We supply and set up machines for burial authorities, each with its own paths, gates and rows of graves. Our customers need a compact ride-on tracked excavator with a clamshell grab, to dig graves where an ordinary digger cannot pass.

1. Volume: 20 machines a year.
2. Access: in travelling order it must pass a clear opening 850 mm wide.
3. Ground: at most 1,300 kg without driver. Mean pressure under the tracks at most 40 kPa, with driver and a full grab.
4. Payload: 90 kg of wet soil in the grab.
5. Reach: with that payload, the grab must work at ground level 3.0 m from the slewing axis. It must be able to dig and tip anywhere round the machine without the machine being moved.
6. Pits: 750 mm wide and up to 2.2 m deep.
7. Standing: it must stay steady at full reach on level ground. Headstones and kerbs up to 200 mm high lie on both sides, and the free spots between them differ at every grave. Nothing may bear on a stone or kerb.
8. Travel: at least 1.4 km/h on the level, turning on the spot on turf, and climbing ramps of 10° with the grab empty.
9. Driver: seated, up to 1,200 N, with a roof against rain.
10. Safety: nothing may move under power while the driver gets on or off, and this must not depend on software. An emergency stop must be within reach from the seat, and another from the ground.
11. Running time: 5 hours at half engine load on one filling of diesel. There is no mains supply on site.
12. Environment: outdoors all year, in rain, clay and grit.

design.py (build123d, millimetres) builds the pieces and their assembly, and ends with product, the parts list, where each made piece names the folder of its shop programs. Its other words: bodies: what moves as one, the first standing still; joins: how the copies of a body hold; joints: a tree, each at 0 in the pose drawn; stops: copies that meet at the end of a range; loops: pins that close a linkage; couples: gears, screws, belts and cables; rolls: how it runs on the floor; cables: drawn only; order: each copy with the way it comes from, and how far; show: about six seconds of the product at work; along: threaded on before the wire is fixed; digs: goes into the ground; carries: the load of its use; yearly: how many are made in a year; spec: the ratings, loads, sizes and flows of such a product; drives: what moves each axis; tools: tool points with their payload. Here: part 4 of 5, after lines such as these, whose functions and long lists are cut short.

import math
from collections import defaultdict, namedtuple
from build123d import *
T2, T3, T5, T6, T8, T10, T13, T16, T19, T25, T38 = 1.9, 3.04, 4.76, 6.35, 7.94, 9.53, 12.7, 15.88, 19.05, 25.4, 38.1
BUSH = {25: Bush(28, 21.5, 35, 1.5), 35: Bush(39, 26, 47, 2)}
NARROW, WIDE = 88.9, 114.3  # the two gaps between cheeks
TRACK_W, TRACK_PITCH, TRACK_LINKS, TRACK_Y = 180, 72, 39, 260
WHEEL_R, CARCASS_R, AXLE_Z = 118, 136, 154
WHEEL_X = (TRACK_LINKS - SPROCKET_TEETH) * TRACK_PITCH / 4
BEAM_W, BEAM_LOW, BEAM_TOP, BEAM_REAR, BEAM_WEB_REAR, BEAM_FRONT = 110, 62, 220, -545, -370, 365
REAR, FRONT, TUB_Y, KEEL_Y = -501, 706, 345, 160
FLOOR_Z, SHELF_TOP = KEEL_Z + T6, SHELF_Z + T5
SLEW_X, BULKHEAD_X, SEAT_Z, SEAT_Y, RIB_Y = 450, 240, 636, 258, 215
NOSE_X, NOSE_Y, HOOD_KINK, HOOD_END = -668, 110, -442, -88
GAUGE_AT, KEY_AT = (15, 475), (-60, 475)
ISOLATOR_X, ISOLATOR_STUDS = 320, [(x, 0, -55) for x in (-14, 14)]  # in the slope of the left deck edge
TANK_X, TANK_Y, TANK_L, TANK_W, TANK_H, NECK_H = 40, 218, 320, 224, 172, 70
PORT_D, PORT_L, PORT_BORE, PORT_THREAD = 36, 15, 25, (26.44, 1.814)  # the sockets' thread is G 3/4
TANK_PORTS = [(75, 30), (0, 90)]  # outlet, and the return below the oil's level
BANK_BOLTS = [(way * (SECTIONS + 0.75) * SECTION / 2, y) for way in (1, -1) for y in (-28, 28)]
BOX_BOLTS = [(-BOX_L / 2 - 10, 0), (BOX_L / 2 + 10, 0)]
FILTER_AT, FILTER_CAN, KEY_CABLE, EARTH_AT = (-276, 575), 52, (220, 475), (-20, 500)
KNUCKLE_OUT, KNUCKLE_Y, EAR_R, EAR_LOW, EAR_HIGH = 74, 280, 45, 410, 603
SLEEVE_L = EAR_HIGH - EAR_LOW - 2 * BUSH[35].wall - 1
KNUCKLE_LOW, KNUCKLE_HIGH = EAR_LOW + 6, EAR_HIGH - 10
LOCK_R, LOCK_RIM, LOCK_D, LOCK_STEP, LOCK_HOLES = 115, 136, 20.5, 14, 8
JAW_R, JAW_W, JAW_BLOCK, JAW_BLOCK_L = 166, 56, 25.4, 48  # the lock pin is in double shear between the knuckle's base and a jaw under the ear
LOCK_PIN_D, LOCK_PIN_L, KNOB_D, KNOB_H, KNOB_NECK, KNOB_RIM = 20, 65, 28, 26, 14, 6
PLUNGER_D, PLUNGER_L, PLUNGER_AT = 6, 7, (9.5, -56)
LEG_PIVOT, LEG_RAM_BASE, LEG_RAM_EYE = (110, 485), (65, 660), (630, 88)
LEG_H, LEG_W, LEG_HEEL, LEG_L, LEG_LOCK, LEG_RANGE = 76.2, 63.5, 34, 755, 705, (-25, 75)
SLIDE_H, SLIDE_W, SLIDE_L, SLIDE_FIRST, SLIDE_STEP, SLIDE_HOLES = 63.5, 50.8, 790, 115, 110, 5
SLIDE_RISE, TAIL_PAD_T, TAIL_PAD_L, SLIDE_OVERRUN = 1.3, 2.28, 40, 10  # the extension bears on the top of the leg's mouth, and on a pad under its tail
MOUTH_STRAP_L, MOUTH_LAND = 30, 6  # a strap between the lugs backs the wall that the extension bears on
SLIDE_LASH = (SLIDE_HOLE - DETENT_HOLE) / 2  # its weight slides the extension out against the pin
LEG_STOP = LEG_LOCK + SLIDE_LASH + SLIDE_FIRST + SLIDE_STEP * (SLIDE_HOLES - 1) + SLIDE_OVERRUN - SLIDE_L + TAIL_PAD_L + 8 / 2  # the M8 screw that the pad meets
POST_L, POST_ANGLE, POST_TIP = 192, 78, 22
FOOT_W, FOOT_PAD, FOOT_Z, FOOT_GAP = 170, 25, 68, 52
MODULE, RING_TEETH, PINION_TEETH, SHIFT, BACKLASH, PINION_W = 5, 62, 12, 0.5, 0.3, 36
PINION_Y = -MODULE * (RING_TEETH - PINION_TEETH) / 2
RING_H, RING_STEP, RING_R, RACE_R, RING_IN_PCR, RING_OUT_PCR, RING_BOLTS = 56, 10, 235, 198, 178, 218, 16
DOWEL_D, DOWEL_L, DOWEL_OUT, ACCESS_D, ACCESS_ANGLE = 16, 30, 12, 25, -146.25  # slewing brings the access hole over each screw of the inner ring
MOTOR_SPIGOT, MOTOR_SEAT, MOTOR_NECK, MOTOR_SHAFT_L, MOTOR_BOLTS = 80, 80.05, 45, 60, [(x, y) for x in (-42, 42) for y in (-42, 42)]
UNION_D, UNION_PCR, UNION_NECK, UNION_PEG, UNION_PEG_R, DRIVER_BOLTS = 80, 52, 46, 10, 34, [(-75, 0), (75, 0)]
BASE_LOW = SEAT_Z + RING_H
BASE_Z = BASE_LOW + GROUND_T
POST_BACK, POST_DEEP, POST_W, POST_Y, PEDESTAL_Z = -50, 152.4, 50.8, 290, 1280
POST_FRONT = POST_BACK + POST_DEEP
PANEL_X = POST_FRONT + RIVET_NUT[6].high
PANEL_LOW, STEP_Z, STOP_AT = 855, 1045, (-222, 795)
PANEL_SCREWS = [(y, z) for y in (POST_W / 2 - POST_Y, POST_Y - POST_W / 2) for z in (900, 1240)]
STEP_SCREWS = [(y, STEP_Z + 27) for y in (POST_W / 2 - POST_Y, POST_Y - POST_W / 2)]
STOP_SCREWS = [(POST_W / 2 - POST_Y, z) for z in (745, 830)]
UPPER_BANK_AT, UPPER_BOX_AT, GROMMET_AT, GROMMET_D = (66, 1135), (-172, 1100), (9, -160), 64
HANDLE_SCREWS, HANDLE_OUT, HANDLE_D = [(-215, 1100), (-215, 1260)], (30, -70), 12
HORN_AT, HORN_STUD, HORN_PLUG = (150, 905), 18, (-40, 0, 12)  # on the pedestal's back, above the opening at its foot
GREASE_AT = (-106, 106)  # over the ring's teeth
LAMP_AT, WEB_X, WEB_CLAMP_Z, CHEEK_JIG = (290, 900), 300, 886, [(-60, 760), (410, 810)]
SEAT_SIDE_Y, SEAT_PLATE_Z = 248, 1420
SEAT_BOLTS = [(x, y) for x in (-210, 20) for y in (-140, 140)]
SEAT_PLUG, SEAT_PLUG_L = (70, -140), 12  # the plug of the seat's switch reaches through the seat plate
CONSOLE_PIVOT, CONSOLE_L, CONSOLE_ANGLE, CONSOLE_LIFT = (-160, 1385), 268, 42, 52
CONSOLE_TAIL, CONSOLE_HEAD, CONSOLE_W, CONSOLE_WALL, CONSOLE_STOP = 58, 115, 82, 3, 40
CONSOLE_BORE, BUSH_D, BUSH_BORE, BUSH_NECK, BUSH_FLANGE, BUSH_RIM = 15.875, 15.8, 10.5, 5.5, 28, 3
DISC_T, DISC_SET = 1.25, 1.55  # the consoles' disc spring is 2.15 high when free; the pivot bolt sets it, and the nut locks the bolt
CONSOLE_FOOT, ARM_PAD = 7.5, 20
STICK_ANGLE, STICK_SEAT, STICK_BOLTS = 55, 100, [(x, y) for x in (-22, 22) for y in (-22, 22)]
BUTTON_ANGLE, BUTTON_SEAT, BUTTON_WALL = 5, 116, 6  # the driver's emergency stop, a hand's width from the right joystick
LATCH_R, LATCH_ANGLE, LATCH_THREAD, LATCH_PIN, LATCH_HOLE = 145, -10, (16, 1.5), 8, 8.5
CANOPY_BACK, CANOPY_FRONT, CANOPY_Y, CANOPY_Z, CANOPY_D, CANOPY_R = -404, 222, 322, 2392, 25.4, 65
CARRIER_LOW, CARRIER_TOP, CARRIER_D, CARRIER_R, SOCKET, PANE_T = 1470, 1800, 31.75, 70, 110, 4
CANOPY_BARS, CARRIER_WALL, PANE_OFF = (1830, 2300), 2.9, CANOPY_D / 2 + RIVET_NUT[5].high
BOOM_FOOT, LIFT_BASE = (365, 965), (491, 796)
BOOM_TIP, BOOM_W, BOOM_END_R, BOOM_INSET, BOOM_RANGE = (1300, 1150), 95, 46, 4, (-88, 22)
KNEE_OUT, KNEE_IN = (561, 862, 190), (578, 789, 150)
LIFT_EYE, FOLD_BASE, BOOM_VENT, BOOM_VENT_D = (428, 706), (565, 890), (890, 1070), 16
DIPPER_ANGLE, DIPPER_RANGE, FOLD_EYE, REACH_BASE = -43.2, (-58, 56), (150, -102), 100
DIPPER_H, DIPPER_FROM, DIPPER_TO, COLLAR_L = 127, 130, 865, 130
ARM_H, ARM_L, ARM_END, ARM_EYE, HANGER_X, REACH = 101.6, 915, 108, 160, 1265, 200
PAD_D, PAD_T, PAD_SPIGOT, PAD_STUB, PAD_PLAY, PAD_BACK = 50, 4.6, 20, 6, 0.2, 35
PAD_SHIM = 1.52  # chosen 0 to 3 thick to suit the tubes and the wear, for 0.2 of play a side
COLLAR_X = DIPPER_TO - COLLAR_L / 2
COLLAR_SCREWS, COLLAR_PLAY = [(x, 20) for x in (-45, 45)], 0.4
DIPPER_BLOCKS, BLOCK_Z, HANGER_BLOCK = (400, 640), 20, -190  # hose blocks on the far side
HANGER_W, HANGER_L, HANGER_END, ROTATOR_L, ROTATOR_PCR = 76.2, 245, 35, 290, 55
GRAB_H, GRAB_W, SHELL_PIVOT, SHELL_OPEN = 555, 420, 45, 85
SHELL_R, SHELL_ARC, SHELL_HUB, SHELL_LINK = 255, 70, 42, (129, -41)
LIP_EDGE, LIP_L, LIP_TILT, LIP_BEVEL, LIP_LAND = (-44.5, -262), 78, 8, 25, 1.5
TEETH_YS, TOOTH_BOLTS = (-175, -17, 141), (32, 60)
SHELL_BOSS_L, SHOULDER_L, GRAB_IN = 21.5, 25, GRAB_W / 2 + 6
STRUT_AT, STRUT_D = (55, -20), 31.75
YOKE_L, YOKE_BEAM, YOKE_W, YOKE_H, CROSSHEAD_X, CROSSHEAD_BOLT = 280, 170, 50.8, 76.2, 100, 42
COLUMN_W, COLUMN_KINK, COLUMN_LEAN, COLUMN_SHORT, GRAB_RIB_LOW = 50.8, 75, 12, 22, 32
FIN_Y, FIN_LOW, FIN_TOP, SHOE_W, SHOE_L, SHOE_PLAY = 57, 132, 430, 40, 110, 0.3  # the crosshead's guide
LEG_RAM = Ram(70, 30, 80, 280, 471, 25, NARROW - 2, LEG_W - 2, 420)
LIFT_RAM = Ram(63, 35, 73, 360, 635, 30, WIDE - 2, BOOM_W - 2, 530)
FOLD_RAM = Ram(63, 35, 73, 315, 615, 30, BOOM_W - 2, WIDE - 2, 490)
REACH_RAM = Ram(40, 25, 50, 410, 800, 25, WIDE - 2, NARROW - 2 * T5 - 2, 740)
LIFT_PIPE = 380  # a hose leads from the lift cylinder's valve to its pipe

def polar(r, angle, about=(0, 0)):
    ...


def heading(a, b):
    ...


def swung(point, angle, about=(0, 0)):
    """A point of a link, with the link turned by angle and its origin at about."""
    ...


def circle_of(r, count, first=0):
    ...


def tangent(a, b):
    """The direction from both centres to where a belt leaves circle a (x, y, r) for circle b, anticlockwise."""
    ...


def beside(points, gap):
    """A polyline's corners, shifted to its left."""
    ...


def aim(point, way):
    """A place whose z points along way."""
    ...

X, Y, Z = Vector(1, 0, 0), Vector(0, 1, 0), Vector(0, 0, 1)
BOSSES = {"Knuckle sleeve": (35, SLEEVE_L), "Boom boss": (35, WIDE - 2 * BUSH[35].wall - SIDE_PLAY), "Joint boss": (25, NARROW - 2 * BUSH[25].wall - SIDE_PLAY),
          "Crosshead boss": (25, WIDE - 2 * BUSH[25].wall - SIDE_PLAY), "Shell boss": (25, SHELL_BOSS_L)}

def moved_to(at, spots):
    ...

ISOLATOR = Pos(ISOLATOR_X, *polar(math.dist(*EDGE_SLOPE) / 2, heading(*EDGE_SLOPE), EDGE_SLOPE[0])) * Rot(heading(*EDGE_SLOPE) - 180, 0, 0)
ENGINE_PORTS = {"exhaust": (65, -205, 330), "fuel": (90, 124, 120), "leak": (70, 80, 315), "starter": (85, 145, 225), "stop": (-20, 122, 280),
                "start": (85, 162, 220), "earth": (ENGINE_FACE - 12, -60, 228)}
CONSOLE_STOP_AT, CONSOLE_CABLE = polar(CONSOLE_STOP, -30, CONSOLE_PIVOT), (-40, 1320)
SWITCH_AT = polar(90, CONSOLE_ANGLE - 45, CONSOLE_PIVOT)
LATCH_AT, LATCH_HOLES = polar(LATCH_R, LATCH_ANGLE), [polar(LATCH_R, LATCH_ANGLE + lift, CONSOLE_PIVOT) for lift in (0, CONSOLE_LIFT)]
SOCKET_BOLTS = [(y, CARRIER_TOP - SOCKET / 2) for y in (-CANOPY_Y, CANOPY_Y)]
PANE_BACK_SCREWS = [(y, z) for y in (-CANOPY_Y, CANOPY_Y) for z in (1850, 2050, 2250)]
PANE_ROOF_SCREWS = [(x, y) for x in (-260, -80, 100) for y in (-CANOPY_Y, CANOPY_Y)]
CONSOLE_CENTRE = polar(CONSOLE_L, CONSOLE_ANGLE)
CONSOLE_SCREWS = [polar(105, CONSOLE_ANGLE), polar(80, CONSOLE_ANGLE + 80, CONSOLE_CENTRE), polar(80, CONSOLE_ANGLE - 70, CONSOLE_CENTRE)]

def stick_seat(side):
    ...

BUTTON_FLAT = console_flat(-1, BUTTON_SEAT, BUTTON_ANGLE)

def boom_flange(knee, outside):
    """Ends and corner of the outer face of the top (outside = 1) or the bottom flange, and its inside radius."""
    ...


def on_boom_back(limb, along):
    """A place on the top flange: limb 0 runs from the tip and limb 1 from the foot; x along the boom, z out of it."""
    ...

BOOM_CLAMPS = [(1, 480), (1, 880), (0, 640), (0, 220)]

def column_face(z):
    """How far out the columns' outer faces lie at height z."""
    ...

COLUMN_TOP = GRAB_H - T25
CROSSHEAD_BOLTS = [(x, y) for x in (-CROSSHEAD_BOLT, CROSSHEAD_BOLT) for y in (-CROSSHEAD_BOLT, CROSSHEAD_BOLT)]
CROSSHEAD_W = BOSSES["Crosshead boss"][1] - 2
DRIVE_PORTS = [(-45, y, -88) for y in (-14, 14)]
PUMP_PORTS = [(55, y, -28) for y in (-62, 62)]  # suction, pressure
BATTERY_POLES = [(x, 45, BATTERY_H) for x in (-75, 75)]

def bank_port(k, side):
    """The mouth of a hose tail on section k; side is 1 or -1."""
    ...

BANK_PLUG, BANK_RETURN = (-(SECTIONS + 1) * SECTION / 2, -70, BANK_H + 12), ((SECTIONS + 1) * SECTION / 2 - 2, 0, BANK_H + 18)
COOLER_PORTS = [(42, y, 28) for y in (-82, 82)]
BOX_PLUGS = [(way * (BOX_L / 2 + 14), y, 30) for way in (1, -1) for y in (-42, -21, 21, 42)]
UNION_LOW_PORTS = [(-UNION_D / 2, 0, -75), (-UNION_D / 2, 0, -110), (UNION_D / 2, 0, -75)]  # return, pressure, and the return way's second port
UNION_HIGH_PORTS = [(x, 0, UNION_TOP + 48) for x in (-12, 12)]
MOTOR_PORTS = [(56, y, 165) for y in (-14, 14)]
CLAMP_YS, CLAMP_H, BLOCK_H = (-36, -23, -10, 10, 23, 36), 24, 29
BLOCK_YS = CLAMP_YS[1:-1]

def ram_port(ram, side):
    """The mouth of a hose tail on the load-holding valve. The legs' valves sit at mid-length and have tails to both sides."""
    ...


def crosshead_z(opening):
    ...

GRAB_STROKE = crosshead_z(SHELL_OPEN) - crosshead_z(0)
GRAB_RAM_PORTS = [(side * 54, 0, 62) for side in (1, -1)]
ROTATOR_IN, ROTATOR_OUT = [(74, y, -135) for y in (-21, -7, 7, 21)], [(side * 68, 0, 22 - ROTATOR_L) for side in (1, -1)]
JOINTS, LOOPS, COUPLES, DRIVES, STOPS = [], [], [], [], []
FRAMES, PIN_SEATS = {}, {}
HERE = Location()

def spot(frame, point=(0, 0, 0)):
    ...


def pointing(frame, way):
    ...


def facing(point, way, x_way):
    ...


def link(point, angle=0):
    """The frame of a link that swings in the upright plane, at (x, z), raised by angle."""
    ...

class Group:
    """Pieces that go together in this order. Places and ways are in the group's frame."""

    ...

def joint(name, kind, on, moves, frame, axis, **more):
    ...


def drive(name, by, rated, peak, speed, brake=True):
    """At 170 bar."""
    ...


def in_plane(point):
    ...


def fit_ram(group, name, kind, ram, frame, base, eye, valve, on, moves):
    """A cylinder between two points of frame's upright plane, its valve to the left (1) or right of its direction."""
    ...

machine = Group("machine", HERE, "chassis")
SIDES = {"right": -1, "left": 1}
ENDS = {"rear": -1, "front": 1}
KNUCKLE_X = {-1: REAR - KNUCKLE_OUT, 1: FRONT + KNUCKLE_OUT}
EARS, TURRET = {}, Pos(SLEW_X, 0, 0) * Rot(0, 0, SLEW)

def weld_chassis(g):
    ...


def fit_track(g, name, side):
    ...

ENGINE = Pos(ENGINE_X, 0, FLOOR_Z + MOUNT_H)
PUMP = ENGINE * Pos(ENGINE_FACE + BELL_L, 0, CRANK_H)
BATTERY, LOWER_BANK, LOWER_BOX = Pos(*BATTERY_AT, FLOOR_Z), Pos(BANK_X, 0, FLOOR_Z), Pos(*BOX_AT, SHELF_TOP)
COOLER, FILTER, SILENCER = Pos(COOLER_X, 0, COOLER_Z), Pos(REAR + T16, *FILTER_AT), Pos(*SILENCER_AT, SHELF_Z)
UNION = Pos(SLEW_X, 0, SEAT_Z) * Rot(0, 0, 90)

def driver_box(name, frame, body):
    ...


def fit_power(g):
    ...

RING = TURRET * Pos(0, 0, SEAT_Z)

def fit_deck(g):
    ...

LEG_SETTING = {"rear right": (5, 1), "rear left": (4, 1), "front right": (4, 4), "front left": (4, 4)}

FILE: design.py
def fit_leg(g, name, end, side):
    notch, hole = LEG_SETTING[name]
    swing, hand = notch * LOCK_STEP, end * side
    king = Pos(KNUCKLE_X[end], side * KNUCKLE_Y, 0) * Rot(0, 0, 90 - 90 * end + hand * swing)
    out, across = Vector(pointing(king, X)), Vector(pointing(king, Y))
    mitre = LEG_LOCK + SLIDE_LASH + SLIDE_FIRST + SLIDE_STEP * hole
    ankle = polar(POST_L, -POST_ANGLE, (mitre, SLIDE_RISE))
    angle = -heading((0, 0), ankle) - math.degrees(math.asin((LEG_PIVOT[1] - FOOT_Z) / math.hypot(*ankle)))
    knuckle_body, leg_body, slide_body, foot_body = (f"{name} {part}" for part in ("knuckle", "leg", "extension", "foot"))

    k = Group(knuckle_body, king, knuckle_body)
    base = k.put("Knuckle base", facing((0, 0, KNUCKLE_LOW + T16 / 2), hand * Z, X))
    middle = Pos(0, 0, (EAR_LOW + EAR_HIGH) / 2)
    sleeve = k.put("Knuckle sleeve", middle, 250 * Z, weld=base)
    top = k.put("Knuckle strip", Pos(0, 0, KNUCKLE_HIGH - T10), 100 * Z, weld=sleeve)
    cheeks = k.pair("Knuckle cheek", NARROW, T10, weld=[base, top])
    spacer = k.put("Jaw block", Pos(0, -hand * (JAW_R - JAW_BLOCK / 2), KNUCKLE_LOW - JAW_BLOCK / 2), -100 * Z, weld=base)
    k.put("Lock jaw", facing((0, 0, KNUCKLE_LOW - JAW_BLOCK - T10 / 2), hand * Z, X), -100 * Z, weld=spacer)
    k.keeper(f"{name} lift", "Joint pin", in_plane(LEG_PIVOT), hand * Y, -X, cheeks[hand > 0])
    k.keeper(f"{leg_body} barrel", "Joint pin", in_plane(LEG_RAM_BASE), -hand * Y, -Z, cheeks[hand < 0])
    k.bushes(sleeve, 35, SLEEVE_L, middle)
    g.take(k, out * 500)
    g.pin(f"{name} swing")
    lock = Group(f"{name} swing pin", king * Pos(0, -hand * LOCK_R, KNUCKLE_LOW + T16), f"{name} swing pin")
    swing_pin = lock.put("Swing pin")
    for way in (1, -1):
        lock.screws("Ball plunger", [(way * PLUNGER_AT[0], 0, PLUNGER_AT[1])], way * X, press=swing_pin)
    g.take(lock, (LOCK_PIN_L + 3) * Z)
    joint(lock.name, "slide", knuckle_body, lock.name, lock.frame, Z, range=[0, LOCK_PIN_L + 2], comes_out=True)
    joint(f"{name} swing", "hinge", "chassis", knuckle_body, king, hand * Z, range=[-swing, LOCK_STEP * (LOCK_HOLES - 1) - swing],
          after={lock.name: LOCK_PIN_L + 2}, holds_by=[swing_pin, EARS[end, side][0]])

    frame = king * link(LEG_PIVOT, angle)
    leg = Group(leg_body, frame, leg_body)
    tube = leg.put("Leg tube")
    boss = leg.put("Joint boss", aim((0, 0, 0), Y), 150 * Y, weld=tube)
    lugs = leg.pair("Leg lug", LEG_W, T8, weld=tube)
    leg.put("Mouth strap", Pos(LEG_L - MOUTH_LAND, 0, LEG_H / 2), 100 * Z, weld=[tube, *lugs])
    leg.keeper(f"{leg_body} rod", "Lug pin", in_plane(LEG_RAM_EYE), -Y, -Z, lugs[0], "Lime")
    leg.put("Stop pad", Pos(LEG_STOP, 0, -LEG_H / 2), -100 * Z, weld=tube)
    leg.bushes(boss, *BOSSES["Joint boss"], aim((0, 0, 0), Y))
    along = Vector(pointing(frame, X))
    g.take(leg, along * 600)
    g.pin(f"{name} lift")
    joint(f"{name} lift", "hinge", knuckle_body, leg_body, frame, -Y, range=[round(limit - angle, 1) for limit in LEG_RANGE])
    ram = fit_ram(g, leg_body, "Leg", LEG_RAM, king, LEG_RAM_BASE, swung(LEG_RAM_EYE, angle, LEG_PIVOT), 1, knuckle_body, leg_body)
    drive(f"{name} lift", ram, 8800, 10600, 10)  # the torque changes with the cylinder's lever: rated as drawn, peak at the best angle

    slide = Group(slide_body, frame * Pos(mitre, 0, SLIDE_RISE), slide_body)
    inner = slide.put("Extension tube")
    post = slide.put("Foot post", Rot(0, POST_ANGLE, 0) * Rot(0, 0, 180), 300 * X, weld=inner)
    slide.pair("Post gusset", SLIDE_W, T5, weld=[inner, post])
    tail = slide.put("Tail pad", Pos(-SLIDE_L, 0, -SLIDE_H / 2), -100 * Z, weld=inner)
    g.take(slide, along * 900)
    stop, = g.screws("Bolt M8x12", [(LEG_STOP, 0, -LEG_H / 2 - T5)], -Z, at=frame, body=leg_body)
    lock = frame * facing((LEG_LOCK, hand * (LEG_W / 2 + T8), SLIDE_RISE), hand * Y, Z)
    length_pin = g.put("Length pin", lock, hand * across * 200, body=f"{name} length pin")
    joint(f"{name} length pin", "slide", leg_body, f"{name} length pin", lock, Z, range=[0, 110], comes_out=True)
    furthest = SLIDE_STEP * (SLIDE_HOLES - 1 - hole) + SLIDE_OVERRUN
    joint(f"{name} length", "slide", leg_body, slide_body, frame, X, range=[round(-SLIDE_STEP * hole - SLIDE_LASH), furthest],
          after={f"{name} length pin": 110, f"{name} lift": 20}, holds_by=[length_pin, inner])
    STOPS.append({"joint": f"{name} length", "at": furthest, "between": [tail, stop]})

    foot = Group(foot_body, king * link(swung(ankle, angle, LEG_PIVOT)), foot_body)
    plate = foot.put("Foot plate", Pos(0, 0, FOOT_PAD - FOOT_Z))
    ears = foot.pair("Foot ear", FOOT_GAP, T8, weld=plate)
    foot.keeper(foot_body, "Foot pin", (0, 0, 0), hand * Y, -Z, ears[hand > 0], "Grey")
    foot.put("Foot pad", Pos(0, 0, -FOOT_Z), -100 * Z, glue=plate)
    g.take(foot, -200 * Z)
    g.pin(foot_body)
    joint(foot_body, "hinge", slide_body, foot_body, foot.frame, Y, range=[-35, 35], holds_by="load", after={f"{name} lift": 20})


UPPER_BANK, UPPER_BOX = facing((POST_BACK, *UPPER_BANK_AT), X, Y), facing((POST_BACK, *UPPER_BOX_AT), X, Z)
SLEW_MOTOR, LAMP = Pos(0, PINION_Y, BASE_Z), Pos(LAMP_AT[0], -WIDE / 2 - T10, LAMP_AT[1])
HORN = facing((POST_BACK, *HORN_AT), X, Y)
STOP_BUTTON, WEB_CLAMP = facing((PANEL_X + T2, *STOP_AT), X, Y), facing((WEB_X, 0, WEB_CLAMP_Z), -X, Z)
CONSOLES = {name: Pos(0, side * (SEAT_SIDE_Y + T5 / 2), 0) * link(CONSOLE_PIVOT, CONSOLE_LIFT * (side < 0)) for name, side in SIDES.items()}


def weld_turret(g):
    base = g.put("Turret base", Pos(0, 0, BASE_LOW))
    web = g.put("Turret web", Pos(WEB_X, 0, 0), 300 * Z, weld=base)
    cheek, _ = g.pair("Turret cheek", WIDE, T10, weld=[base, web])
    g.keeper("boom", "Boom pin", in_plane(BOOM_FOOT), -Y, -Z, cheek)
    g.keeper("lift barrel", "Long ram pin", in_plane(LIFT_BASE), -Y, -X, cheek)
    posts = [g.put("Pedestal post", Pos(POST_BACK + POST_DEEP / 2, side * (POST_Y - POST_W / 2), 0), side * 200 * Y, weld=base) for side in (1, -1)]
    back = g.put("Pedestal back", Pos(POST_BACK, 0, 0), 700 * Z, weld=[base, *posts])
    top = g.put("Pedestal top", Pos(0, 0, PEDESTAL_Z), 100 * Z, weld=[back, *posts])
    plate = g.put("Seat plate", HERE, 200 * Z, weld=top)
    brackets = g.pair("Seat bracket", 2 * (SEAT_SIDE_Y - T8), T8, weld=[top, plate])
    g.put("Canopy carrier", HERE, 200 * Z, weld=brackets)
    for post, side in zip(posts, (1, -1)):
        g.screws("Rivet nut M6", [(POST_FRONT, y, z) for y, z in PANEL_SCREWS + STEP_SCREWS + STOP_SCREWS if y * side > 0], X, crimp=post)


def fit_stop_button(g, name, at, wall):
    out = Vector(pointing(at, Z))
    button = g.step([g.copy("Stop button body", at), g.copy("Stop button head", at, name)], out * 100)
    g.put("Switch nut", at * aim((0, 0, -wall), -Z), out * -50, 150 * Y)
    joint(name, "slide", g.body, name, g.frame * at, -Z, range=[0, 5], holds_by=button)


def clamp_hoses(g, at, tiers):
    """One hose clamp, or two on top of each other."""
    out = Vector(pointing(at, Z))
    for tier in range(tiers):
        g.put("Hose clamp", at * Pos(0, 0, tier * CLAMP_H), out * 5, 900 * Z)
    g.screws("Bolt M6x55" if tiers > 1 else "Bolt M6x30", [(0, 0, tiers * CLAMP_H)], Z, out * 60, 900 * Z, at=at)


def fit_console(g, name, side):
    body, frame, wall = f"{name} console", CONSOLES[name], side * SEAT_SIDE_Y
    g.screws("Console switch", [(SWITCH_AT[0], wall, SWITCH_AT[1])], side * Y)
    g.screws("Lock nut", [(SWITCH_AT[0], wall - side * T8, SWITCH_AT[1])], -side * Y, -side * 60 * Y, -500 * X)
    g.screws("Cable gland", [(CONSOLE_CABLE[0], wall - side * T8, CONSOLE_CABLE[1])], -side * Y, -side * 30 * Y, -500 * X)
    stop, = g.screws("Cap screw M10x20", [(CONSOLE_STOP_AT[0], wall, CONSOLE_STOP_AT[1])], side * Y)
    plate = g.put("Console plate", frame, side * 150 * Y, body=body)
    pivot = aim((CONSOLE_PIVOT[0], wall, CONSOLE_PIVOT[1]), side * Y)
    g.screws("Disc spring", [(0, 0, T5)], Z, at=pivot)
    g.put("Console bush", pivot * Pos(0, 0, T5 + DISC_SET - BUSH_NECK), side * 150 * Y)
    g.screws("Bolt M10x30", [(0, 0, T5 + DISC_SET + BUSH_RIM)], Z, at=pivot)
    for x, z in (CONSOLE_STOP_AT, CONSOLE_PIVOT):
        g.screws("Nut M10", [(x, wall - side * T8, z)], -side * Y, -side * 40 * Y, -500 * X)
    latch = frame * aim((LATCH_AT[0], side * (0.2 - T5 / 2), LATCH_AT[1]), side * Y)
    g.screws("Latch nut", [(0, 0, T5 - 0.2)], Z, at=latch, body=body)
    plunger = g.step([g.copy("Latch body", latch, body), g.copy("Latch pin", latch, f"{name} latch")], side * 150 * Y)
    ends = [-CONSOLE_LIFT, 0] if side < 0 else [0, CONSOLE_LIFT]
    # The latch holds 110 N m, up and down; in between, the disc spring's 6 N m of friction carry the console's weight
    joint(body, "hinge", "turret", body, TURRET * frame, -Y, range=ends, after={f"{name} latch": LATCH_PIN}, holds_by=[plunger[1], f"Seat bracket-{1 + (side > 0)}"])
    STOPS.extend({"joint": body, "at": end, "between": [plate, stop]} for end in ends)
    joint(f"{name} latch", "slide", body, f"{name} latch", TURRET * latch, Z, range=[0, LATCH_PIN], holds_by=plunger)
    c, seat = Group(body, TURRET * frame * Pos(0, side * T5 / 2, 0), body), stick_seat(side).location
    shell, up = c.put(f"{name.title()} console"), Vector(pointing(seat, Z))
    if side < 0:
        fit_stop_button(c, "driver's stop button", BUTTON_FLAT.location, BUTTON_WALL)
    stick = c.step([c.copy("Joystick base", seat), c.copy("Joystick lever", seat, f"{name} joystick")], up * 150)
    c.screws("Cap screw M4x16", [(*p, 5) for p in STICK_BOLTS], Z, at=seat)
    c.screws("Nut M4", [(*p, -CONSOLE_WALL) for p in STICK_BOLTS], -Z, up * -60, -side * 150 * Y, at=seat)
    rise = tangent((*CONSOLE_CENTRE, CONSOLE_HEAD), (0, 0, CONSOLE_TAIL))
    rest = link(polar((CONSOLE_HEAD + CONSOLE_TAIL) / 2, rise, polar(CONSOLE_L / 2, CONSOLE_ANGLE)), rise - 90) * Pos(0, side * 35, 0)
    c.put("Arm pad", rest, Vector(pointing(rest, Z)) * 100, glue=shell)
    g.take(c, side * 200 * Y)
    g.screws("Cap screw M4x12", [(x, side * (T5 / 2 + CONSOLE_FOOT), z) for x, z in CONSOLE_SCREWS], side * Y, at=frame, body=body)
    joint(f"{name} joystick", "ball", body, f"{name} joystick", c.frame * seat * Pos(0, 0, 2), Z, range=[-20, 20], holds_by=stick)


def fit_turret(machine):
    g = Group("turret", TURRET, "turret")
    weld_turret(g)
    g.put("Grommet", Pos(*GROMMET_AT, PEDESTAL_Z), -60 * Z, 500 * X)
    g.screws("Grease nipple", [(*GREASE_AT, BASE_Z)], Z, 30 * Z, -400 * X)
    g.screws("Access plug", [(*polar(RING_IN_PCR, ACCESS_ANGLE), BASE_Z)], Z, 30 * Z, -400 * X, press="Turret base-1")
    g.screws("Dowel", [(*p, BASE_LOW) for p in circle_of(RING_OUT_PCR, 2)], -Z, press="Turret base-1")
    motor = Group("slew motor", TURRET * SLEW_MOTOR, "pinion")
    by = motor.step([motor.copy("Slew motor", HERE, "turret"), motor.copy("Slew motor shaft")])
    low = -MOTOR_SHAFT_L - 0.5
    pinion = motor.put("Slew pinion", Pos(0, 0, low), -100 * Z)
    motor.put("Pinion washer", Pos(0, 0, low - T5), -50 * Z)
    motor.screws("Spring washer", [(0, 0, low - T5)], -Z)
    motor.screws("Bolt M8x20", [(0, 0, low - T5 - 2)], -Z)
    g.take(motor, 80 * Z, 600 * X - 30 * Y)
    g.screws("Cap screw M12x30", [(*p, 15) for p in MOTOR_BOLTS if p[0] > 0], Z, 35 * Z, 700 * X, at=SLEW_MOTOR)
    g.screws("Cap screw M12x30", [(*p, 15) for p in MOTOR_BOLTS if p[0] < 0], Z, 35 * Z, -700 * X, at=SLEW_MOTOR)
    g.put("Valve bank", UPPER_BANK, 700 * X)
    g.screws("Bolt M8x20", [(*p, -T5) for p in BANK_BOLTS], -Z, -500 * X, at=UPPER_BANK)
    g.take(driver_box("upper box", TURRET * UPPER_BOX, "turret"), 700 * X)
    g.screws("Cap screw M6x16", [(*p, 3) for p in BOX_BOLTS], Z, 700 * X, at=UPPER_BOX)
    g.screws("Nut M6", [(*p, -T5) for p in BOX_BOLTS], -Z, -500 * X, at=UPPER_BOX)
    g.put("Horn", HORN, 700 * X)
    g.screws("Nut M8", [(0, 0, -T5)], -Z, -500 * X, at=HORN)
    machine.take(g, 500 * Z)
    joint("slew", "hinge", "chassis", "turret", RING, Z)
    joint("pinion", "hinge", "turret", "pinion", TURRET * SLEW_MOTOR, Z)
    COUPLES.append({"follows": "pinion", "drive": "slew", "ratio": -RING_TEETH / PINION_TEETH, "between": [pinion, "Slew inner ring-1"]})
    drive("slew", by, 1650, 1950, 51)

    g = Group("cab", TURRET, "turret")
    g.steps = machine.steps
    bolts = [(*p, BASE_Z) for p in circle_of(RING_OUT_PCR, RING_BOLTS, 11.25)]
    for low, high, moves in ((115, RING_R, [900 * Z]), (0, 115, [40 * Z, 700 * X]), (-RING_R, 0, [40 * Z, -600 * X])):
        g.screws("Bolt M12x40", [p for p in bolts if low < p[0] < high], Z, *moves)
    g.put("Union driver", Pos(0, 0, BASE_Z), 80 * Z, -700 * X)
    g.screws("Cap screw M8x20", [(*p, BASE_Z + T8) for p in DRIVER_BOLTS], Z, 80 * Z, -700 * X)
    clamp_hoses(g, WEB_CLAMP, 2)
    panel = Group("front panel", TURRET, "turret")
    panel.put("Front panel")
    panel.put("Panel handle", Pos(PANEL_X + T2, 0, 0), 100 * X)
    panel.screws("Button screw M6x12", [(PANEL_X, *p) for p in HANDLE_SCREWS], -X)
    g.take(panel, 80 * X, 800 * Z)
    g.screws("Button screw M6x20", [(PANEL_X + T2, *p) for p in PANEL_SCREWS], X)
    g.put("Footrest", HERE, 50 * X, 800 * Z)
    g.screws("Button screw M6x25", [(PANEL_X + T2 + T5, *p) for p in STEP_SCREWS], X)
    stop = Group("stop plate", TURRET, "turret")
    stop.put("Stop plate", Pos(PANEL_X, 0, 0))
    fit_stop_button(stop, "stop button", STOP_BUTTON, T2)
    g.take(stop, 500 * X)
    g.screws("Button screw M6x20", [(PANEL_X + T2, *p) for p in STOP_SCREWS], X)
    g.put("Work lamp", LAMP, -400 * Y)
    g.screws("Bolt M8x12", [(0, -4, 0)], -Y, at=LAMP)
    g.put("Seat", Pos(0, 0, SEAT_PLATE_Z), 600 * Z)
    g.screws("Bolt M8x20", [(*p, SEAT_PLATE_Z - T5) for p in SEAT_BOLTS], -Z, -40 * Z, -600 * X)
    for name, side in SIDES.items():
        fit_console(g, name, side)
    canopy = Group("canopy", TURRET, "turret")
    frame = canopy.put("Canopy frame")
    for z in CANOPY_BARS:
        canopy.put("Canopy bar", Pos(CANOPY_BACK, 0, z), -100 * X, weld=frame)
    rows = [(-X, [Vector(CANOPY_BACK, *p) for p in PANE_BACK_SCREWS]), (Z, [Vector(*p, CANOPY_Z) for p in PANE_ROOF_SCREWS])]
    for way, points in rows:
        canopy.screws("Rivet nut M5", [p + way * CANOPY_D / 2 for p in points], way, crimp=frame)
    canopy.put("Canopy pane", HERE, 100 * (Z - X))
    for way, points in rows:
        canopy.screws("Large washer", [p + way * (PANE_OFF + PANE_T) for p in points], way)
        canopy.screws("Button screw M5x20", [p + way * (PANE_OFF + PANE_T + 1) for p in points], way)
    g.take(canopy, 400 * Z)
    g.screws("Bolt M6x40", [(CANOPY_BACK + CARRIER_D / 2, *p) for p in SOCKET_BOLTS], X, 50 * X, 200 * Z, 900 * X)
    g.screws("Nut M6", [(CANOPY_BACK - CARRIER_D / 2, *p) for p in SOCKET_BOLTS], -X)


BOOM = TURRET * link(BOOM_FOOT)
DIPPER = BOOM * link(BOOM_TIP, DIPPER_ANGLE)
TELESCOPE = DIPPER * Pos(HANGER_X, 0, 0)
HANGER = TELESCOPE * Rot(0, DIPPER_ANGLE, 0)
ROTATOR = HANGER * Pos(0, 0, -HANGER_L)
GRAB = ROTATOR * Pos(0, 0, -ROTATOR_L - GRAB_H)
DIPPER_SEATS = [(x, WIDE / 2, BLOCK_Z) for x in DIPPER_BLOCKS] + [(COLLAR_X, WIDE / 2 + COLLAR_PLAY + T10, BLOCK_Z)]
HANGER_SEAT = facing((0, HANGER_W / 2, HANGER_BLOCK), Y, X - Z)


def fit_hose_block(g, at):
    g.put("Hose block", at, 100 * Y)
    g.screws("Bolt M6x35", [(0, 0, BLOCK_H)], Z, at=at)


def fit_boom(machine):
    g = Group("boom", BOOM, "boom")
    near = g.put("Boom side", Pos(0, (T5 - BOOM_W) / 2, 0))
    flanges = [g.put(piece, HERE, 200 * Y, weld=near) for piece in ("Boom top", "Boom bottom")]
    far = g.put("Boom side", Pos(0, (BOOM_W - T5) / 2, 0), 100 * Y, weld=flanges)
    ends = [aim(in_plane(point), Y) for point in ((0, 0), BOOM_TIP)]
    bosses = [g.put("Boom boss", at, 200 * Y, weld=[near, far]) for at in ends]
    lugs = [g.put("Knee lug", Pos(0, side * (BOOM_W + T10) / 2, 0), side * 100 * Y, weld=plate) for side, plate in ((-1, near), (1, far))]
    g.keeper("lift rod", "Short ram pin", in_plane(LIFT_EYE), -Y, Z, lugs[0], "Grey")
    g.keeper("fold barrel", "Short ram pin", in_plane(FOLD_BASE), -Y, Z, lugs[0], "Grey")
    for boss, at in zip(bosses, ends):
        g.bushes(boss, *BOSSES["Boom boss"], at)
    for clamp in BOOM_CLAMPS:
        clamp_hoses(g, on_boom_back(*clamp), 1 + (clamp == BOOM_CLAMPS[0]))
    machine.take(g, 1600 * Z)
    machine.pin("boom")
    joint("boom", "hinge", "turret", "boom", BOOM, -Y, range=BOOM_RANGE)
    ram = fit_ram(machine, "lift", "Lift", LIFT_RAM, TURRET, LIFT_BASE, moved_to(BOOM_FOOT, [LIFT_EYE])[0], -1, "turret", "boom")
    drive("boom", ram, 8700, 10500, 22)  # lifting: rated as drawn, peak at the best angle


def fit_dipper(machine):
    g = Group("dipper", DIPPER, "dipper")
    tube = g.put("Dipper tube")
    cheeks = g.pair("Dipper cheek", WIDE, T10, weld=tube)
    g.pair("Dipper strip", WIDE, T5, weld=tube)
    g.put("Hose guide", Pos(0, WIDE / 2 + T10 + T6 / 2, 0), 100 * Y, weld=cheeks[1])
    g.keeper("dipper", "Boom pin", (0, 0, 0), -Y, X, cheeks[0], "Lime")
    g.keeper("fold rod", "Long ram pin", in_plane(FOLD_EYE), -Y, Z, cheeks[0], "Lime")
    g.keeper("reach barrel", "Wide pin", (REACH_BASE, 0, 0), -Y, -Z, cheeks[0], "Lime")
    out = HANGER_X - ARM_EYE - REACH_BASE - REACH_RAM.closed
    ram = g.step([g.copy("Reach barrel", Pos(REACH_BASE, 0, 0)), g.copy("Reach rod", Pos(REACH_BASE + out, 0, 0), "telescope")], -1300 * X)
    g.pin("reach barrel")
    arm = Group("telescope", TELESCOPE, "telescope")
    inner = arm.put("Telescope tube")
    arm.put("Telescope cap", Pos(-ARM_END, 0, 0), 100 * X, weld=inner)
    cheek, _ = arm.pair("Telescope cheek", NARROW, T10, weld=inner)
    arm.keeper("reach rod", "Joint pin", (-ARM_EYE, 0, 0), -Y, X, cheek)
    arm.keeper("hanger", "Joint pin", (0, 0, 0), -Y, -X, cheek)
    faces = [(Y, NARROW / 2, WIDE / 2), (-Y, NARROW / 2, WIDE / 2), (Z, ARM_H / 2, DIPPER_H / 2), (-Z, ARM_H / 2, DIPPER_H / 2)]
    for way, half, _ in faces:
        at = aim((PAD_BACK - ARM_L) * X + way * half, way)
        arm.put("Pad shim", at, way * 60)
        arm.put("Rear pad", at * Pos(0, 0, PAD_SHIM), way * 60)
    g.take(arm, 1000 * X)
    g.pin("reach rod")
    for way, _, half in faces:
        at = aim(COLLAR_X * X + way * (half - PAD_SHIM), way)
        g.put("Front pad", at * Pos(0, 0, -T6 - PAD_T), way * 150)
        g.put("Pad shim", at, way * 150)
    for way in (1, -1):
        g.put("Collar half", Pos(COLLAR_X, 0, 0) * Rot(90 - 90 * way, 0, 0), way * 200 * Z)
    for side in (1, -1):
        g.screws("Bolt M10x16", [(COLLAR_X + x, 0, side * (DIPPER_H / 2 + T10)) for x, _ in COLLAR_SCREWS], side * Z)
        g.screws("Bolt M10x16", [(COLLAR_X + x, side * (WIDE / 2 + COLLAR_PLAY + T10), way * z) for x, z in COLLAR_SCREWS for way in (1, -1)], side * Y)
    for seat in DIPPER_SEATS:
        fit_hose_block(g, facing(seat, Y, X))
    machine.take(g, Vector(pointing(DIPPER, X)) * 500)
    machine.pin("dipper")
    joint("dipper", "hinge", "boom", "dipper", DIPPER, -Y, range=DIPPER_RANGE)
    joint("telescope", "slide", "dipper", "telescope", TELESCOPE, X, range=[-REACH, REACH])
    drive("telescope", ram, 12400, 20300, 150)  # rated is its pull, and peak its push
    ram = fit_ram(machine, "fold", "Fold", FOLD_RAM, BOOM, FOLD_BASE, swung(FOLD_EYE, DIPPER_ANGLE, BOOM_TIP), -1, "boom", "dipper")
    drive("dipper", ram, 6000, 9000, 28)  # as drawn: rated is its pull, and peak its push, which lifts


CROSSHEAD_Z = crosshead_z(SHELL_OPEN)
GRAB_BARREL = Pos(0, 0, CROSSHEAD_Z + T38 / 2)


def shell_and_yoke(grab, name, turn):
    half, shell_body, yoke_body = Rot(0, 0, turn), f"{name} shell", f"{name} yoke"
    at, out = half * link((SHELL_PIVOT, 0), SHELL_OPEN), Vector(pointing(half, X))
    g = Group(shell_body, GRAB * at, shell_body)
    back = g.put("Shell back")
    edge = link(LIP_EDGE, LIP_TILT)
    lip = g.put("Shell lip", edge, -200 * X, weld=back)
    sides = g.pair("Shell side", GRAB_W - 2 * T6, T6, weld=[back, lip])
    g.put("Shell strut", link(STRUT_AT), 200 * Z, weld=sides)
    for side, plate in zip((-1, 1), sides):
        g.put("Side cutter", Pos(0, side * (GRAB_W + T5) / 2, 0), side * 100 * Y, weld=plate)
    eyes = [(aim((x, side * (GRAB_IN - (SHOULDER_L + BUSH[25].wall) / 2), z), side * Y), side, plate) for side, plate in zip((-1, 1), sides) for x, z in ((0, 0), SHELL_LINK)]
    bosses = [g.put("Shell boss", eye, side * 100 * Y, weld=plate) for eye, side, plate in eyes]
    for boss, (eye, side, _) in zip(bosses, eyes):
        g.put("Bush 25", eye * Pos(0, 0, SHELL_BOSS_L / 2), side * 60 * Y, press=boss)
    for y in TEETH_YS:
        g.put("Tooth", edge * Pos(0, y, 0), -100 * Z)
        g.screws("Bolt M10x25", [(x, y, T10) for x in TOOTH_BOLTS], Z, Vector(pointing(edge, Z)) * 60, -200 * X, at=edge)
    grab.take(g, out * 500)
    joint(shell_body, "hinge", "grab", shell_body, g.frame, Y)

    low, high = swung(SHELL_LINK, SHELL_OPEN, (SHELL_PIVOT, 0)), (CROSSHEAD_X, CROSSHEAD_Z)
    y = Group(yoke_body, GRAB * half * link(low, heading(low, high) - 90), yoke_body)
    beam = y.put("Yoke beam", Pos(0, 0, YOKE_BEAM))
    ear, _ = y.pair("Yoke ear", WIDE, T10, Pos(0, 0, YOKE_L), weld=beam)
    y.keeper(yoke_body, "Wide pin", (0, 0, YOKE_L), -Y, -Z, ear, "Grey")
    y.pair("Yoke strap", 2 * GRAB_IN, T16, weld=beam)
    grab.take(y, out * 500)
    grab.pin(yoke_body)
    for (x, z), body in (((SHELL_PIVOT, 0), "grab"), (low, yoke_body)):
        for side in (1, -1):
            way = Vector(pointing(half, side * Y))
            grab.screws("Shoulder screw", [(x, side * (GRAB_IN - SHOULDER_L), z)], -side * Y, way * -70, out * (165 - x), -400 * Z, at=half, body=body)
            grab.screws("Nut M20", [(x, side * (GRAB_IN + T16), z)], side * Y, at=half, body=body)
    joint(yoke_body, "hinge", shell_body, yoke_body, y.frame, Y)
    LOOPS.append({"between": [yoke_body, "crosshead"], "at": spot(GRAB * half, in_plane(high)), "axis": pointing(GRAB, Y)})


def fit_grab(machine):
    h = Group("hanger", HANGER, "hanger")
    tube = h.put("Hanger tube")
    eyes = [(aim((0, 0, 0), Y), Y), (aim((0, 0, -HANGER_L), X), X)]
    bosses = [h.put("Joint boss", at, way * 150, weld=tube) for at, way in eyes]
    for boss, (at, _) in zip(bosses, eyes):
        h.bushes(boss, *BOSSES["Joint boss"], at)
    fit_hose_block(h, HANGER_SEAT)
    machine.take(h, -400 * Z)
    machine.pin("hanger")
    joint("hanger", "hinge", "telescope", "hanger", HANGER, -Y, range=[-88, 100], holds_by="load", after={"boom": 10, "dipper": -10})

    g = Group("grab", GRAB, "grab")
    head = g.put("Grab head", Pos(0, 0, GRAB_H))
    centre = column_face(COLUMN_TOP) - COLUMN_W / 2 / math.cos(math.radians(COLUMN_LEAN))
    for turn, way in ((0, Y), (180, -Y)):
        column = g.put("Grab column", Rot(0, 0, turn) * Pos(0, centre, COLUMN_TOP) * Rot(COLUMN_LEAN, 0, 0), -200 * Z, weld=head)
        foot = g.put("Grab foot", Rot(0, 0, turn), way * 100, weld=column)
        g.put("Grab rib", Rot(0, 0, turn), -200 * Z, weld=[column, foot])
        g.put("Guide fin", Rot(0, 0, turn), 200 * X, weld=column)
    top = Pos(0, 0, GRAB_H + ROTATOR_L)
    rotator = g.step([g.copy("Rotator stator", top, "rotator"), g.copy("Rotator rotor", top)], 100 * Z)
    g.screws("Bolt M10x40", [(*p, COLUMN_TOP) for p in circle_of(ROTATOR_PCR, 4, 45)], -Z, -700 * Z)
    c = Group("crosshead", GRAB, "crosshead")
    plate = c.put("Crosshead plate", Pos(0, 0, CROSSHEAD_Z))
    eyes = [aim((way * CROSSHEAD_X, 0, CROSSHEAD_Z), Y) for way in (1, -1)]
    bosses = [c.put("Crosshead boss", at, way * 100 * X, weld=plate) for at, way in zip(eyes, (1, -1))]
    for turn in (0, 180):
        for side in (1, -1):
            c.put("Guide shoe", Pos(0, side * (CROSSHEAD_W + T16) / 2, CROSSHEAD_Z) * Rot(0, 0, turn) * Pos(T16 / 2 + SHOE_PLAY, 0, 0), side * 100 * Y, weld=plate)
    for boss, at in zip(bosses, eyes):
        c.bushes(boss, *BOSSES["Crosshead boss"], at)
    ram = c.step([c.copy("Grab rod", Pos(0, 0, COLUMN_TOP), "grab"), c.copy("Grab barrel", GRAB_BARREL)], 300 * Z)
    c.screws("Cap screw M10x70", [(*p, 18) for p in CROSSHEAD_BOLTS], Z, at=GRAB_BARREL)
    c.screws("Nut M10", [(*p, -T38) for p in CROSSHEAD_BOLTS], -Z, -300 * Z, at=GRAB_BARREL)
    g.take(c, -700 * Z)
    joint("sway", "hinge", "hanger", "rotator", ROTATOR, X, range=[-20, 20], holds_by="load")
    joint("rotator", "hinge", "rotator", "grab", ROTATOR, Z)
    joint("grab", "slide", "grab", "crosshead", GRAB * GRAB_BARREL, -Z, range=[0, round(GRAB_STROKE, 1)])
    drive("rotator", rotator, 350, 420, 90, brake=False)
    drive("grab", ram, 45000, 50000, 85)  # closing; it opens with 35 kN
    for name, turn in (("outer", 0), ("inner", 180)):
        shell_and_yoke(g, name, turn)
    machine.take(g, -300 * Z)
    PIN_SEATS["sway"] = "Joint pin", ROTATOR * facing((-NARROW / 2 - T10, 0, 0), -X, -Z), "rotator"
    machine.pin("sway")


def lay_out():
    weld_chassis(machine)
    for name, side in SIDES.items():
        fit_track(machine, name, side)
    fit_power(machine)
    fit_deck(machine)
    for end_name, end in ENDS.items():
        for side_name, side in SIDES.items():
            fit_leg(machine, f"{end_name} {side_name}", end, side)
    for fit in (fit_turret, fit_boom, fit_dipper, fit_grab):
        fit(machine)


lay_out()


# ---------------------------------------------------------------- Hoses and cables

CABLES = []
SUCTION, MAIN, FEED, WORK, LEAD, SIGNAL = 27, 17, 14, 12, 8, 6  # outer diameters; each hose is drawn without its end fittings
LEG_LOOP, LEG_LOOP_Z = (235, 265), {-1: 310, 1: 520}  # a rear leg's hoses hang low enough to pass under the lock's jaw with the leg right up; a front leg's bow out above it


def run(body, frame, *points, r=50):
    """A stretch that is tied to one body: a line with rounded corners."""
    points = [Vector(p) for p in points]
    ways, lengths = zip(*[((b - a).normalized(), (b - a).length) for a, b in zip(points, points[1:])])
    cuts = [0, *(r * math.tan(math.radians(a.get_angle(b) / 2)) for a, b in zip(ways, ways[1:])), 0]
    shares = [1, *(min(1, length / (a + b + 1e-9)) for length, a, b in zip(lengths, cuts, cuts[1:])), 1]
    cuts = [cut * min(a, b) for cut, a, b in zip(cuts, shares, shares[1:])]
    marks = []
    for a, b, way, start, end in zip(points, points[1:], ways, cuts, cuts[1:]):
        first, last = a + way * start, b - way * end
        marks += [(first, way), (last, way)] if (last - first).length > 4 else [(first if start == 0 else last, way)]
    return [[body, spot(frame, p), pointing(frame, way)] for p, way in marks]


def mark(body, frame, point, way):
    """A single place that a free loop passes."""
    return [[body, spot(frame, point), pointing(frame, Vector(way).normalized())]]


def cable(d, *stretches, finish="black rubber"):
    CABLES.append({"d": d, "finish": finish, "through": sum(stretches, [])})


def lay(d, *points, body="chassis", frame=HERE, **more):
    cable(d, run(body, frame, *points, r=4 * d), **more)


def port(frame, point, way, length):
    """A mouth, and the first corner outside it."""
    return [Vector(spot(frame, point)), Vector(spot(frame, Vector(point) + way * length))]


def tank_port(side, k, length):
    y, z = TANK_PORTS[k]
    return port(Pos(TANK_X, side * TANK_Y, SHELF_TOP), (-TANK_L / 2 - PORT_L, -side * y, z), -X, length)


def lower_port(k, side, length):
    return port(LOWER_BANK, bank_port(k, side), Z, length)


def upper_port(k, side, length):
    return port(UPPER_BANK, bank_port(k, side), Z, length)


def gland(box, k, length=32):
    return port(box, BOX_PLUGS[k], X if k < 4 else -X, length)

def lay_chassis_hoses():
    cable(SUCTION, run("chassis", HERE, *tank_port(-1, 0, 95), (-230, -134, 311), *port(PUMP, PUMP_PORTS[0], -Z, 97)[::-1], r=3 * SUCTION))  # 19 bore
    lay(MAIN, *port(PUMP, PUMP_PORTS[1], -Z, 78), (15, 128, 330), (300, 100, 330), (385, 130, 408), *lower_port(0, 1, 54)[::-1])
    lay(MAIN, *lower_port(0, -1, 54), (395, -142, 408), *port(UNION, UNION_LOW_PORTS[1], -X, 102)[::-1])
    lay(MAIN, *port(UNION, UNION_LOW_PORTS[0], -X, 70), (280, -75, 550), (190, -72, 550), (-110, 40, 565), (-185, 150, 552), (-435, 158, 545), (-435, 140, 700), *port(COOLER, COOLER_PORTS[1], X, 62)[::-1])
    lay(MAIN, *port(LOWER_BANK, BANK_RETURN, Z, 146), (600, 120, 561), *port(UNION, UNION_LOW_PORTS[2], X, 80)[::-1])
    lay(MAIN, *port(COOLER, COOLER_PORTS[0], X, 62), (-439, -160, 700), *port(FILTER, (FILTER_CAN, 54, 0), Y, 62)[::-1])
    lay(MAIN, *port(FILTER, (102, 0, 0), X, 60), *tank_port(-1, 1, 160)[::-1])
    lay(SIGNAL, (NOSE_X + T2 + 22, *GAUGE_AT), (-590, *GAUGE_AT), (-570, 0, 274), *port(PUMP, (55, 0, -38), -Z, 124)[::-1])
    lay(LEAD, *tank_port(1, 0, 35), *port(ENGINE, ENGINE_PORTS["fuel"], X, 35)[::-1])
    lay(LEAD, *port(ENGINE, ENGINE_PORTS["leak"], Z, 48), (-200, 190, 650), *tank_port(1, 1, 65)[::-1])
    for k, (name, side) in enumerate(SIDES.items()):
        case = facing((WHEEL_X, side * (TRACK_Y - BEAM_W / 2), AXLE_Z), side * Y, X)
        for n, row in enumerate((-side, side)):
            rise, lane = 72 + 14 * k, side * (30 + 22 * n)
            top = lower_port(1 + k, row, rise)
            end = port(case, DRIVE_PORTS[(n + k) % 2], -X, 70)
            lay(WORK, *top, (288, lane, top[1].Z), (288, lane, end[0].Z), *end[::-1])
            for place, end in ENDS.items():
                leg, hand = f"{place} {name}", end * side
                top = lower_port(3 + k, row, rise + 28) if end < 0 else lower_port(5 + k, row, rise - 14 * (2 * k - 1))
                if end < 0:
                    wall = side * (128 + 15 * n)
                    inside = [*top, (268, wall, top[1].Z - 30), (262, wall, 286), (-20, wall, 286), (-140, side * (24 + 18 * n), 274), (REAR - 30, side * (24 + 18 * n), 276)]
                else:
                    inside = [*top, (FRONT - 20, side * (40 + 25 * n), top[1].Z), (FRONT + 130, side * (45 + 25 * n), top[1].Z)]
                x, y, z = ram_port(LEG_RAM, 1 - 2 * n)
                loop = mark(f"{leg} knuckle", FRAMES[f"{leg} knuckle"], (LEG_LOOP[0] - 20 * n, -hand * LEG_LOOP[1], LEG_LOOP_Z[end] + 20 * n), (0.35, hand * 0.1, 1) if end < 0 else (1, hand * 0.6, 0.3))
                cable(WORK, run("chassis", HERE, *inside), loop, mark(f"{leg} leg barrel", FRAMES[f"{leg} leg barrel"], (x, -hand * y, z), hand * Y))


def on_back(limb, along, y, height=CLAMP_H / 2):
    return spot(on_boom_back(limb, along), (0, y, height))


def under_the_panel(section, n, lane, low, *rest):
    """From a port of the upper bank down behind the front panel, and forward between the cheeks at the height low."""
    mouth, corner = upper_port(section, 2 * n - 1, 36 + 12.5 * n)
    return run("turret", TURRET, mouth, corner, (corner.X, corner.Y, 1050), (corner.X, lane, 905), (corner.X, lane, low + 13 * n), *rest, r=38)


def round_the_foot(section, n, lane, low, y, tier=0):
    """Up through the web's clamp to the boom's first one; the loop between them, 700 long, needs 665 with the boom right down."""
    height = CLAMP_H * (tier + 0.5)
    x = WEB_X - height
    return (under_the_panel(section, n, lane, low, (x, y, low + 13 * n), (x, y, WEB_CLAMP_Z + 20))
            + mark("turret", TURRET, (x - 64 - 6 * tier, y, 1150 + 8 * tier), Z) + mark("boom", BOOM * on_boom_back(1, 310), (0, y, height + 104 + 8 * tier), (1, 0, -1.1)))


def up_the_boom(y, hump):
    corner = beside(boom_flange(KNEE_OUT, 1)[0], -CLAMP_H / 2)[1]
    (_, first), _, (_, third), (_, last) = BOOM_CLAMPS
    return (run("boom", BOOM, on_back(1, first - 20, y), (corner[0], y, corner[1]), on_back(0, third - 20, y), r=KNEE_OUT[2] + 8)
            + mark("boom", BOOM * on_boom_back(0, third - 150), (0, y, CLAMP_H / 2 + hump), X) + run("boom", BOOM, on_back(0, last + 20, y), on_back(0, last - 20, y)))


def over_the_tip(y, height):
    return mark("boom", BOOM * on_boom_back(0, 0), (0, y, height), (1, 0, 0.1))


def to_the_rotator(m):
    """Through the hose guide and the blocks on the dipper's far side; the hanging loop, 910 long at least, needs 860 with the telescope right out."""
    across, row, column = BLOCK_YS[m], m // 2, m % 2
    guide = mark("dipper", DIPPER, (236 - 26 * column, WIDE / 2 + T10 + T6 / 2, 92 + 18 * row), (1, 0.9, -0.35))
    blocks = [(x + way * 20, y + BLOCK_H / 2, z + across) for x, y, z in DIPPER_SEATS for way in (-1, 1)]
    loop = [mark(body, DIPPER * link(point, angle), (0, 77 + 14 * column, 14 * row - 7), X)
            for body, point, angle in (("dipper", (965, -125), -90), ("telescope", (1025, -315), -45), ("telescope", (1205, -335), 32))]
    hanger = run("hanger", HANGER * HANGER_SEAT, *[(way * 20, -across, BLOCK_H / 2) for way in (-1, 1)])
    bow = mark("rotator", ROTATOR, (80 + 0.6 * across, 36 + across / 2, -40), (0.15, -0.55, -1))
    return guide + run("dipper", DIPPER, *blocks) + sum(loop, []) + hanger + bow + mark("rotator", ROTATOR, ROTATOR_IN[m], -Z)


def lay_turret_hoses():
    """Outside the pedestal every hose wears a textile burst sleeve."""
    inside = dict(body="turret", frame=TURRET)
    lift = FRAMES["lift barrel"]
    for n, row in enumerate((-1, 1)):
        start = upper_port(0, row, 44)
        lay(FEED, *start, (92, start[0].Y - 22 * n, 1030), *port(Pos(0, 0, SEAT_Z), UNION_HIGH_PORTS[n], Z, 150)[::-1], **inside)
        start = upper_port(1, row, 36 + 12.5 * n)
        lay(WORK, *start, (start[1].X, start[0].Y, 990), *port(SLEW_MOTOR, MOTOR_PORTS[n], Z, 55 - 20 * n)[::-1], **inside)
        y = 11 * row
        cable(WORK, under_the_panel(2, n, -24, 765, (230, y, 768), (WEB_X + 50, y, 768), (430, y, 738)), mark("lift barrel", lift, ram_port(LIFT_RAM, -row), X))
        y, high = CLAMP_YS[n], 1.5 * CLAMP_H
        side = run("boom", BOOM, on_back(1, 460, y, high), on_back(1, 640 + 45 * n, y, high), on_back(1, 760 + 45 * n, -78, 20), (470 + 16 * n, -84, 805 + 18 * n), (530, -44 - 16 * n, 800 + 16 * n))
        cable(WORK, round_the_foot(3, n, -8, 826, y, 1), side, mark("fold barrel", FRAMES["fold barrel"], ram_port(FOLD_RAM, -row), X))
        ways = [round_the_foot(4 + k, n, 8 + 16 * k, 795, CLAMP_YS[2 * k + n]) + up_the_boom(CLAMP_YS[2 * k + n], 65 * (k == 0)) for k in range(3)]
        cable(WORK, ways[0], over_the_tip(CLAMP_YS[n], 66), mark("dipper", DIPPER * Pos(REACH_BASE, 0, 0), ram_port(REACH_RAM, row), -Z))
        for k in (0, 1):
            cable(WORK, ways[1 + k], over_the_tip(CLAMP_YS[2 + 2 * k + n], 66 + 8 * k), to_the_rotator(2 * k + n))
        # Each grab hose goes half round the head: 550 long, for the 380 that the shut grab needs
        half = GRAB * Rot(0, 0, 180 * n)
        cable(10, mark("grab", ROTATOR, ROTATOR_OUT[n], -row * X), mark("grab", half, (132, -65, 560), (0, -1, -0.2)), mark("crosshead", half, (0, -150, 535), (-1, 0, -0.15)),
              mark("crosshead", half, (-122, -60, 498), (0, 1, -0.2)), mark("crosshead", GRAB * GRAB_BARREL, GRAB_RAM_PORTS[1 - n], -row * X))
    top = LIFT_RAM.tube / 2 + 14
    cable(WORK, *(mark("lift barrel", lift, (x, 0, z), X) for x, z in ((LIFT_RAM.pin + 78, top), (245, 95), (LIFT_PIPE, top - 6))))


def lay_wiring():
    plus, minus = BATTERY_POLES
    red, earth = dict(finish="red plastic"), (BULKHEAD_X - 9, *EARTH_AT)
    to_battery, to_earth = ([*port(ISOLATOR, stud, -Z, 35), (ISOLATOR_X + stud[0], 255, 492)] for stud in ISOLATOR_STUDS)
    lay(10, *port(BATTERY, plus, Z, 60), (-110, 60, 505), *port(ENGINE, ENGINE_PORTS["starter"], X, 45)[::-1], **red)
    lay(10, *to_battery, *port(BATTERY, minus, Z, 61)[::-1])
    lay(10, *to_earth, (222, 60, 494), earth)
    lay(10, earth, (100, -40, 500), *port(ENGINE, ENGINE_PORTS["earth"], X, 90)[::-1])
    lay(LEAD, *gland(LOWER_BOX, 0), (-179, 160, 630), (-60, 70, 630), *port(BATTERY * Pos(0, 5, 0), plus, Z, 150)[::-1], **red)
    lay(LEAD, *gland(LOWER_BOX, 1), (-179, 241, 640), (0, 80, 640), (195, 30, 600), earth)
    lay(LEAD, *gland(LOWER_BOX, 2, 42), (-169, 268, 652), (90, 84, 650), (205, 80, 520), (300, 70, 510), *port(LOWER_BANK, BANK_PLUG, Z, 150)[::-1])
    lay(LEAD, *gland(LOWER_BOX, 3, 42), (-165, 318, 560), (-160, 290, 662), (110, 88, 662), (215, 88, 540), (400, 85, 490), (SLEW_X, 85, 485), (SLEW_X, 23, 485))
    lay(LEAD, *gland(LOWER_BOX, 4, 106), (-540, *KEY_AT), (NOSE_X + T2 + 47, *KEY_AT))
    lay(SIGNAL, *gland(LOWER_BOX, 5, 40), (-469, 235, 600), (-470, 170, 720), *port(COOLER, (72, 0, 135), X, 40)[::-1])
    lay(LEAD, *gland(LOWER_BOX, 6), (-461, 283, 545), *port(ENGINE, ENGINE_PORTS["stop"], Y, 90)[::-1])
    lay(LEAD, *gland(LOWER_BOX, 7), (-461, 304, 535), (-200, 220, 535), *port(ENGINE, ENGINE_PORTS["start"], X, 30)[::-1], **red)  # to the starter's solenoid
    inside = dict(body="turret", frame=TURRET)
    lay(LEAD, *gland(UPPER_BOX, 4), (50, -120, 965), *port(UPPER_BANK, BANK_PLUG, Z, 36)[::-1], **inside)
    lay(LEAD, *gland(UPPER_BOX, 5, 50), (-30, -30, 938), *port(Pos(0, 0, BASE_Z), (0, -17, 30), Z, 110)[::-1], **inside)
    lay(SIGNAL, *gland(UPPER_BOX, 6, 40), (45, -195, 930), (85, -175, 835), (190, -125, 835), *port(LAMP, (-38, -52, 142), -X, 35)[::-1], **inside)
    lay(SIGNAL, *gland(UPPER_BOX, 6, 40), (-42, -165, 950), (-42, 20, 950), *port(HORN, HORN_PLUG, -X, 40)[::-1], **inside)  # two cores of the lamp's lead branch off to the horn
    lay(SIGNAL, *gland(UPPER_BOX, 7, 40), (-8, STOP_AT[0], 925), *port(STOP_BUTTON, (0, 0, -47), -Z, 65)[::-1], **inside)
    # The plus core of the right console switch's lead branches off to the seat's switch and back
    lay(SIGNAL, *gland(UPPER_BOX, 2, 25), (9, -160, 1255), (9, -160, 1310), *port(Pos(0, 0, SEAT_PLATE_Z), (*SEAT_PLUG, -SEAT_PLUG_L), -Z, 98)[::-1], **inside)
    for k, (name, side) in enumerate(SIDES.items()):
        console = FRAMES[f"{name} console"]
        lane = -180 + 28 * k
        stick = port(stick_seat(side).location, (0, 0, -48), -Z, 40)
        slack = mark("turret", TURRET, (CONSOLE_CABLE[0] - 45 - 20 * side, side * (SEAT_SIDE_Y + 85), 1285), (-1, 0, 0))
        cable(SIGNAL, run("turret", TURRET, *gland(UPPER_BOX, 3 - 2 * k, 25), (0, lane, 1255), (0, lane, CONSOLE_CABLE[1]), *port(HERE, (CONSOLE_CABLE[0], side * (SEAT_SIDE_Y + 8), CONSOLE_CABLE[1]), -side * Y, 62)[::-1], r=24),
              slack, run(f"{name} console", console, (0, side * CONSOLE_W / 2, -CONSOLE_TAIL - 8), (0, side * CONSOLE_W / 2, -15), (95, side * CONSOLE_W / 2, 55), *stick[::-1], r=24))
        if side < 0:
            # The driver's stop button plugs into the joystick's base, and two cores of that lead carry it on
            lay(SIGNAL, *port(BUTTON_FLAT.location, (-10, 0, -47), -Z, BUTTON_SEAT - 47), spot(stick_seat(side).location, (-10, 0, -48)), body="right console", frame=console)
        lay(SIGNAL, *gland(UPPER_BOX, 2 - 2 * k, 25), (18, lane + 12, 1255), (18, lane + 12, 1340), *port(HERE, (SWITCH_AT[0], side * (SEAT_SIDE_Y - 45.5), SWITCH_AT[1]), -side * Y, 60)[::-1], **inside)


lay_chassis_hoses()
lay_turret_hoses()
lay_wiring()


# ---------------------------------------------------------------- What each piece is

S235, S355, S460, C45, CRMO, WEAR = "mild steel S235", "structural steel S355", "structural steel S460", "steel C45", "alloy steel 42CrMo4", "wear steel 450 HB"
LIME, GREY, DARK, BLACK, SLATE = "#dbe62a paint", "#a9b2ba paint", "#2b2e30 paint", "#141516 paint", "#4f6276 paint"
ZINC, PLASTIC = "zinc steel", "black plastic"
